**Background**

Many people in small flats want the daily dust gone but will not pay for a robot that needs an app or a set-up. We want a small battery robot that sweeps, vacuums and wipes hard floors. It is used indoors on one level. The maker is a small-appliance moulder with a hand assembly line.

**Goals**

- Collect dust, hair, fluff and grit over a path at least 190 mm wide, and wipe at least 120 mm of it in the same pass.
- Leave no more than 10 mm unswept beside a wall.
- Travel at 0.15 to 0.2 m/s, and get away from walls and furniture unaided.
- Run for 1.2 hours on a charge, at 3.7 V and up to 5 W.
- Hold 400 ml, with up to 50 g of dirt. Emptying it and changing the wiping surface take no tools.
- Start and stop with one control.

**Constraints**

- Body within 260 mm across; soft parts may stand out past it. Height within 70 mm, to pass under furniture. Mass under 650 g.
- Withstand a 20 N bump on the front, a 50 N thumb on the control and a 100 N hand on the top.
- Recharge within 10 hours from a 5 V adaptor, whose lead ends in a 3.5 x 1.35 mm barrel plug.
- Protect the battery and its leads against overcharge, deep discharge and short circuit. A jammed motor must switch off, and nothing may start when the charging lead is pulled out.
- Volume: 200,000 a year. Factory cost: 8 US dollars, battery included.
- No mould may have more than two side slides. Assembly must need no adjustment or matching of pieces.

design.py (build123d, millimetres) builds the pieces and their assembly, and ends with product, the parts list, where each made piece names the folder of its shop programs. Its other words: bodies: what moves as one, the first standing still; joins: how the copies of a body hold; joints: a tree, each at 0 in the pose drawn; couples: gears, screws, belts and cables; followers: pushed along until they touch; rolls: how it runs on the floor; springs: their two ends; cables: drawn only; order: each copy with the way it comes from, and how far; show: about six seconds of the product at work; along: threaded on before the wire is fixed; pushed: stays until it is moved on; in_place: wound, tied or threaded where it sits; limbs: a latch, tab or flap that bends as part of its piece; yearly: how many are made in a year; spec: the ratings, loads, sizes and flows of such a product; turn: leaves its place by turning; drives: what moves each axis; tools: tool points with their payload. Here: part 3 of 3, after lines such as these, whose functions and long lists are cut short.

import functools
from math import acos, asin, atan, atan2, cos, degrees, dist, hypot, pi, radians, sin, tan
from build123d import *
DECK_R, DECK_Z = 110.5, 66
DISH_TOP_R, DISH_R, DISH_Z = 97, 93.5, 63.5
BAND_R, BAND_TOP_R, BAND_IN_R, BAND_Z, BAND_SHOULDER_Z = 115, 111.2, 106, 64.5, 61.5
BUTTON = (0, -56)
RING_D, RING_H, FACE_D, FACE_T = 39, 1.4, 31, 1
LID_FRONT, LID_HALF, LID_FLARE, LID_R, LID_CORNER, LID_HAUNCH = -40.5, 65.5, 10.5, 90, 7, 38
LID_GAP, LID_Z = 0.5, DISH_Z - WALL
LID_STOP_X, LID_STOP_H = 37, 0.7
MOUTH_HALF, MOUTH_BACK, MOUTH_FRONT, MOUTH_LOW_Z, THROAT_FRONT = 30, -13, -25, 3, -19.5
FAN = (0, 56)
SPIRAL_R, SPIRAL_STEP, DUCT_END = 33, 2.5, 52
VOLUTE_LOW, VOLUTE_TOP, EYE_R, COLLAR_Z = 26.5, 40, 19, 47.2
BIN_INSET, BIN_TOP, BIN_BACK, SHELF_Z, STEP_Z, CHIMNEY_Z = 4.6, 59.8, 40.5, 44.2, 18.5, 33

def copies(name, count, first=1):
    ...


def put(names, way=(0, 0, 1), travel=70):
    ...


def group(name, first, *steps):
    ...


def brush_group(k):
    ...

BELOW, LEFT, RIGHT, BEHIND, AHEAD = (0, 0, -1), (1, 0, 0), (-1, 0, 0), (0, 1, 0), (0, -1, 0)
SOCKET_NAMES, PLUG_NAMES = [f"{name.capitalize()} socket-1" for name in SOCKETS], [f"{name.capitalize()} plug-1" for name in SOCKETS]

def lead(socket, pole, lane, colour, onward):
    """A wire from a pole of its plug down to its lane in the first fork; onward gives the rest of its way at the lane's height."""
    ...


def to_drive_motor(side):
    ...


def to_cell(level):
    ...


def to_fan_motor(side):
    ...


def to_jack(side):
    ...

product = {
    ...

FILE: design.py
    # VBAT: 3.7 V from the cell through BT1 and the 2 A fuse F1; 1.1 A at work, 3.1 A at the start. The cell's own board cuts it off at 5 A or 2.8 V, ahead of its leads.
    # VIN: 5 V 0.3 A from the jack through J3 to the charger U2. The cell's thermistor reaches U2 by the white lead of BT1.
    # VDD: 2.5 V 0.1 mA from the regulator U1, for the touch chip U3 alone.
    # Drive motor: 0.4 A, 1.3 A stalled, switched by Q3 (5.7 A), on the red and black leads of J1. Fan motor: 0.7 A, 2 A at the start, by Q4, on those of J2.
    # The start and stop button is the touch spring on U3, whose output gates Q3 and Q4.
    # At a jam (0.8 A in the drive or 1.3 A in the fan for about a second), when VBAT stays under 3.4 V for as long, and while the jack has 5 V, the comparator U4 switches VDD off; U3 wakes with the motors stopped.
    "cables": [
        lead("cell", 1, 2, "red", to_cell),
        lead("cell", 2, 3, "black", to_cell),
        lead("cell", 3, 4, "white", to_cell),
        lead("drive", 1, 0, "red", to_drive_motor(-1)),
        lead("drive", 2, 1, "black", to_drive_motor(1)),
        lead("fan", 2, 1, "red", to_fan_motor(1)),
        lead("fan", 3, 0, "black", to_fan_motor(-1)),
        lead("charge", 4, 3, "red", to_jack(1)),
        lead("charge", 5, 2, "black", to_jack(-1)),
    ],
    "tools": [{"on": "Dust bin-1", "at": [0, 0, STEP_Z], "payload_kg": 0.05}],
    "order": [
        {"put": ["Base-1"]},
        *[step for k in (1, 2) for step in (group(f"idler {k}", f"Idler-{k}", put(f"Idler pin-{k}", LEFT, 25)), put(f"@idler {k}", BELOW, 25))],
        put(["Suction mouth-1", "Scraper-1"]),
        put("Clamp strip-1"),
        put(copies("Clamp screw", 3)),
        group("drive motor", ["Drive motor-1", "Drive rotor-1"], put("Motor pinion-1", LEFT, 10)),
        group("pulley shaft", "Pulley shaft-1", put("Third gear-1", BELOW, 15)),
        group("swivel shaft", "Swivel shaft-1", put("Output gear-1", travel=15)),
        group("gearbox", "Gearbox case-1", put(copies("Gear pin", 2)), put("Second gear-1"), put("@drive motor"), put("Crown gear-1"), put("@pulley shaft"), put("@swivel shaft"), put("Gearbox cover-1"), put(copies("Gearbox screw", 2, 4)), put("Capacitor-1", BELOW, 10)),
        put("@gearbox"),
        put(copies("Gearbox screw", 3)),
        put("Pulley gear-1"),
        put("Twin gear-1"),
        put("Twin pin-1"),
        put("Carrier-1", BELOW, 30),
        put("Swivel gear-1", BELOW, 30),
        *[group(f"wheel {k}", f"Wheel hub-{k}", put(f"Tyre-{k}", way, 12)) for k, way in ((1, RIGHT), (2, LEFT))],
        group("axle", "Axle-1", put("Axle gear-1", LEFT, 20), put("@wheel 1", LEFT, 12), put("@wheel 2", RIGHT, 12)),
        put("@axle", BELOW, 30),
        put("Carrier cap-1", BELOW, 30),
        put(copies("Cap screw", 2), BELOW, 30),
        put(copies("Brush spindle", 2), BELOW, 50),
        put(copies("Brush pulley", 2)),
        put(copies("Pulley screw", 2)),
        {"put": copies("Belt", 2), "in_place": "wound"},  # stretched over their pulleys
        group("fan motor", ["Fan motor-1", "Fan rotor-1"], put("Capacitor-2", LEFT, 10)),
        put("@fan motor"),
        *[put(name) for name in ("Fan housing-1", "Impeller-1", "Fan cover-1", copies("Fan screw", 4), "Inlet gasket-1", "Cell cushion-1", "Cell-1", "Cell strap-1", copies("Strap screw", 2))],
        group("board", "Board-1", put([*SOCKET_NAMES, "Touch spring-1"], travel=15)),
        put("@board"),
        put(copies("Board screw", 2)),
        group("grille", "Exhaust grille-1", put("Charging jack-1", BEHIND, 20), put("Jack nut-1", AHEAD, 20)),
        put("@grille", BEHIND, 25),
        put(PLUG_NAMES, BEHIND, 10),
        group("top", "Top shell-1", put("Front band-1", BELOW, 51), put(copies("Band screw", 3), BELOW, 45), put("Light ring-1"), put("Button face-1")),
        put("@top"),
        put(copies("Case screw", 6), BELOW, 45),
        group("filter", "Filter frame-1", put("Filter-1", travel=10)),
        group("bin", "Dust bin-1", put("@filter", travel=20), put("Bin cover-1", travel=20)),
        put("@bin"),
        {"put": ["Lid-1"], "turn": {"at": [0, LID_FRONT, LID_Z + LID_STOP_H], "axis": list(LEFT), "angle": 20}, "path": [[0, 5, 5], [0, 0, 30]]},
        *[step for k in (0, 1) for step in (brush_group(k), put(f"@brush {k + 1}", BELOW, 20))],
        put(copies("Hook pad", 2), BELOW, 10),
        group("mop", "Mop cloth-1", put("Mop leaf-1", travel=10), put(copies("Loop pad", 2), travel=10)),
        put("@mop", BELOW, 10),
    ],
    "show": [
        {"light": True, "seconds": 0.5},
        {"move": {"swivel shaft": -720, "fan": 5400}, "seconds": 2.5, "steady": True},
        {"move": {"swivel shaft": -1080, "swivel": -360, "fan": 8100}, "seconds": 1.25, "steady": True},
        {"move": {"swivel shaft": -1584, "fan": 11880}, "seconds": 1.75, "steady": True},
    ],
    "spec": {
        "size": [230, 230, 67],
        "grams": 575,
        "volts": 3.7,
        "watts": 5,
        "run_hours": 1.2,
        "loads": [
            {"on": "Front band-1", "newtons": 20, "way": list(BEHIND), "at": [0, -BAND_R, 35]},  # a bump at 0.2 m/s
            {"on": "Button face-1", "newtons": 50, "way": list(BELOW), "at": [*BUTTON, DECK_Z + RING_H]},  # a thumb
            {"on": "Lid-1", "newtons": 100, "way": list(BELOW), "at": [0, 25, DISH_Z]},  # a leaning hand
        ],
        "flows": [{"of": "air", "in": [0, MOUTH_BACK - 4, MOUTH_LOW_Z + 2], "out": [0, FAN[1] + DUCT_END - 3, VOLUTE_TOP - 6], "bore": 4}],
    },
}
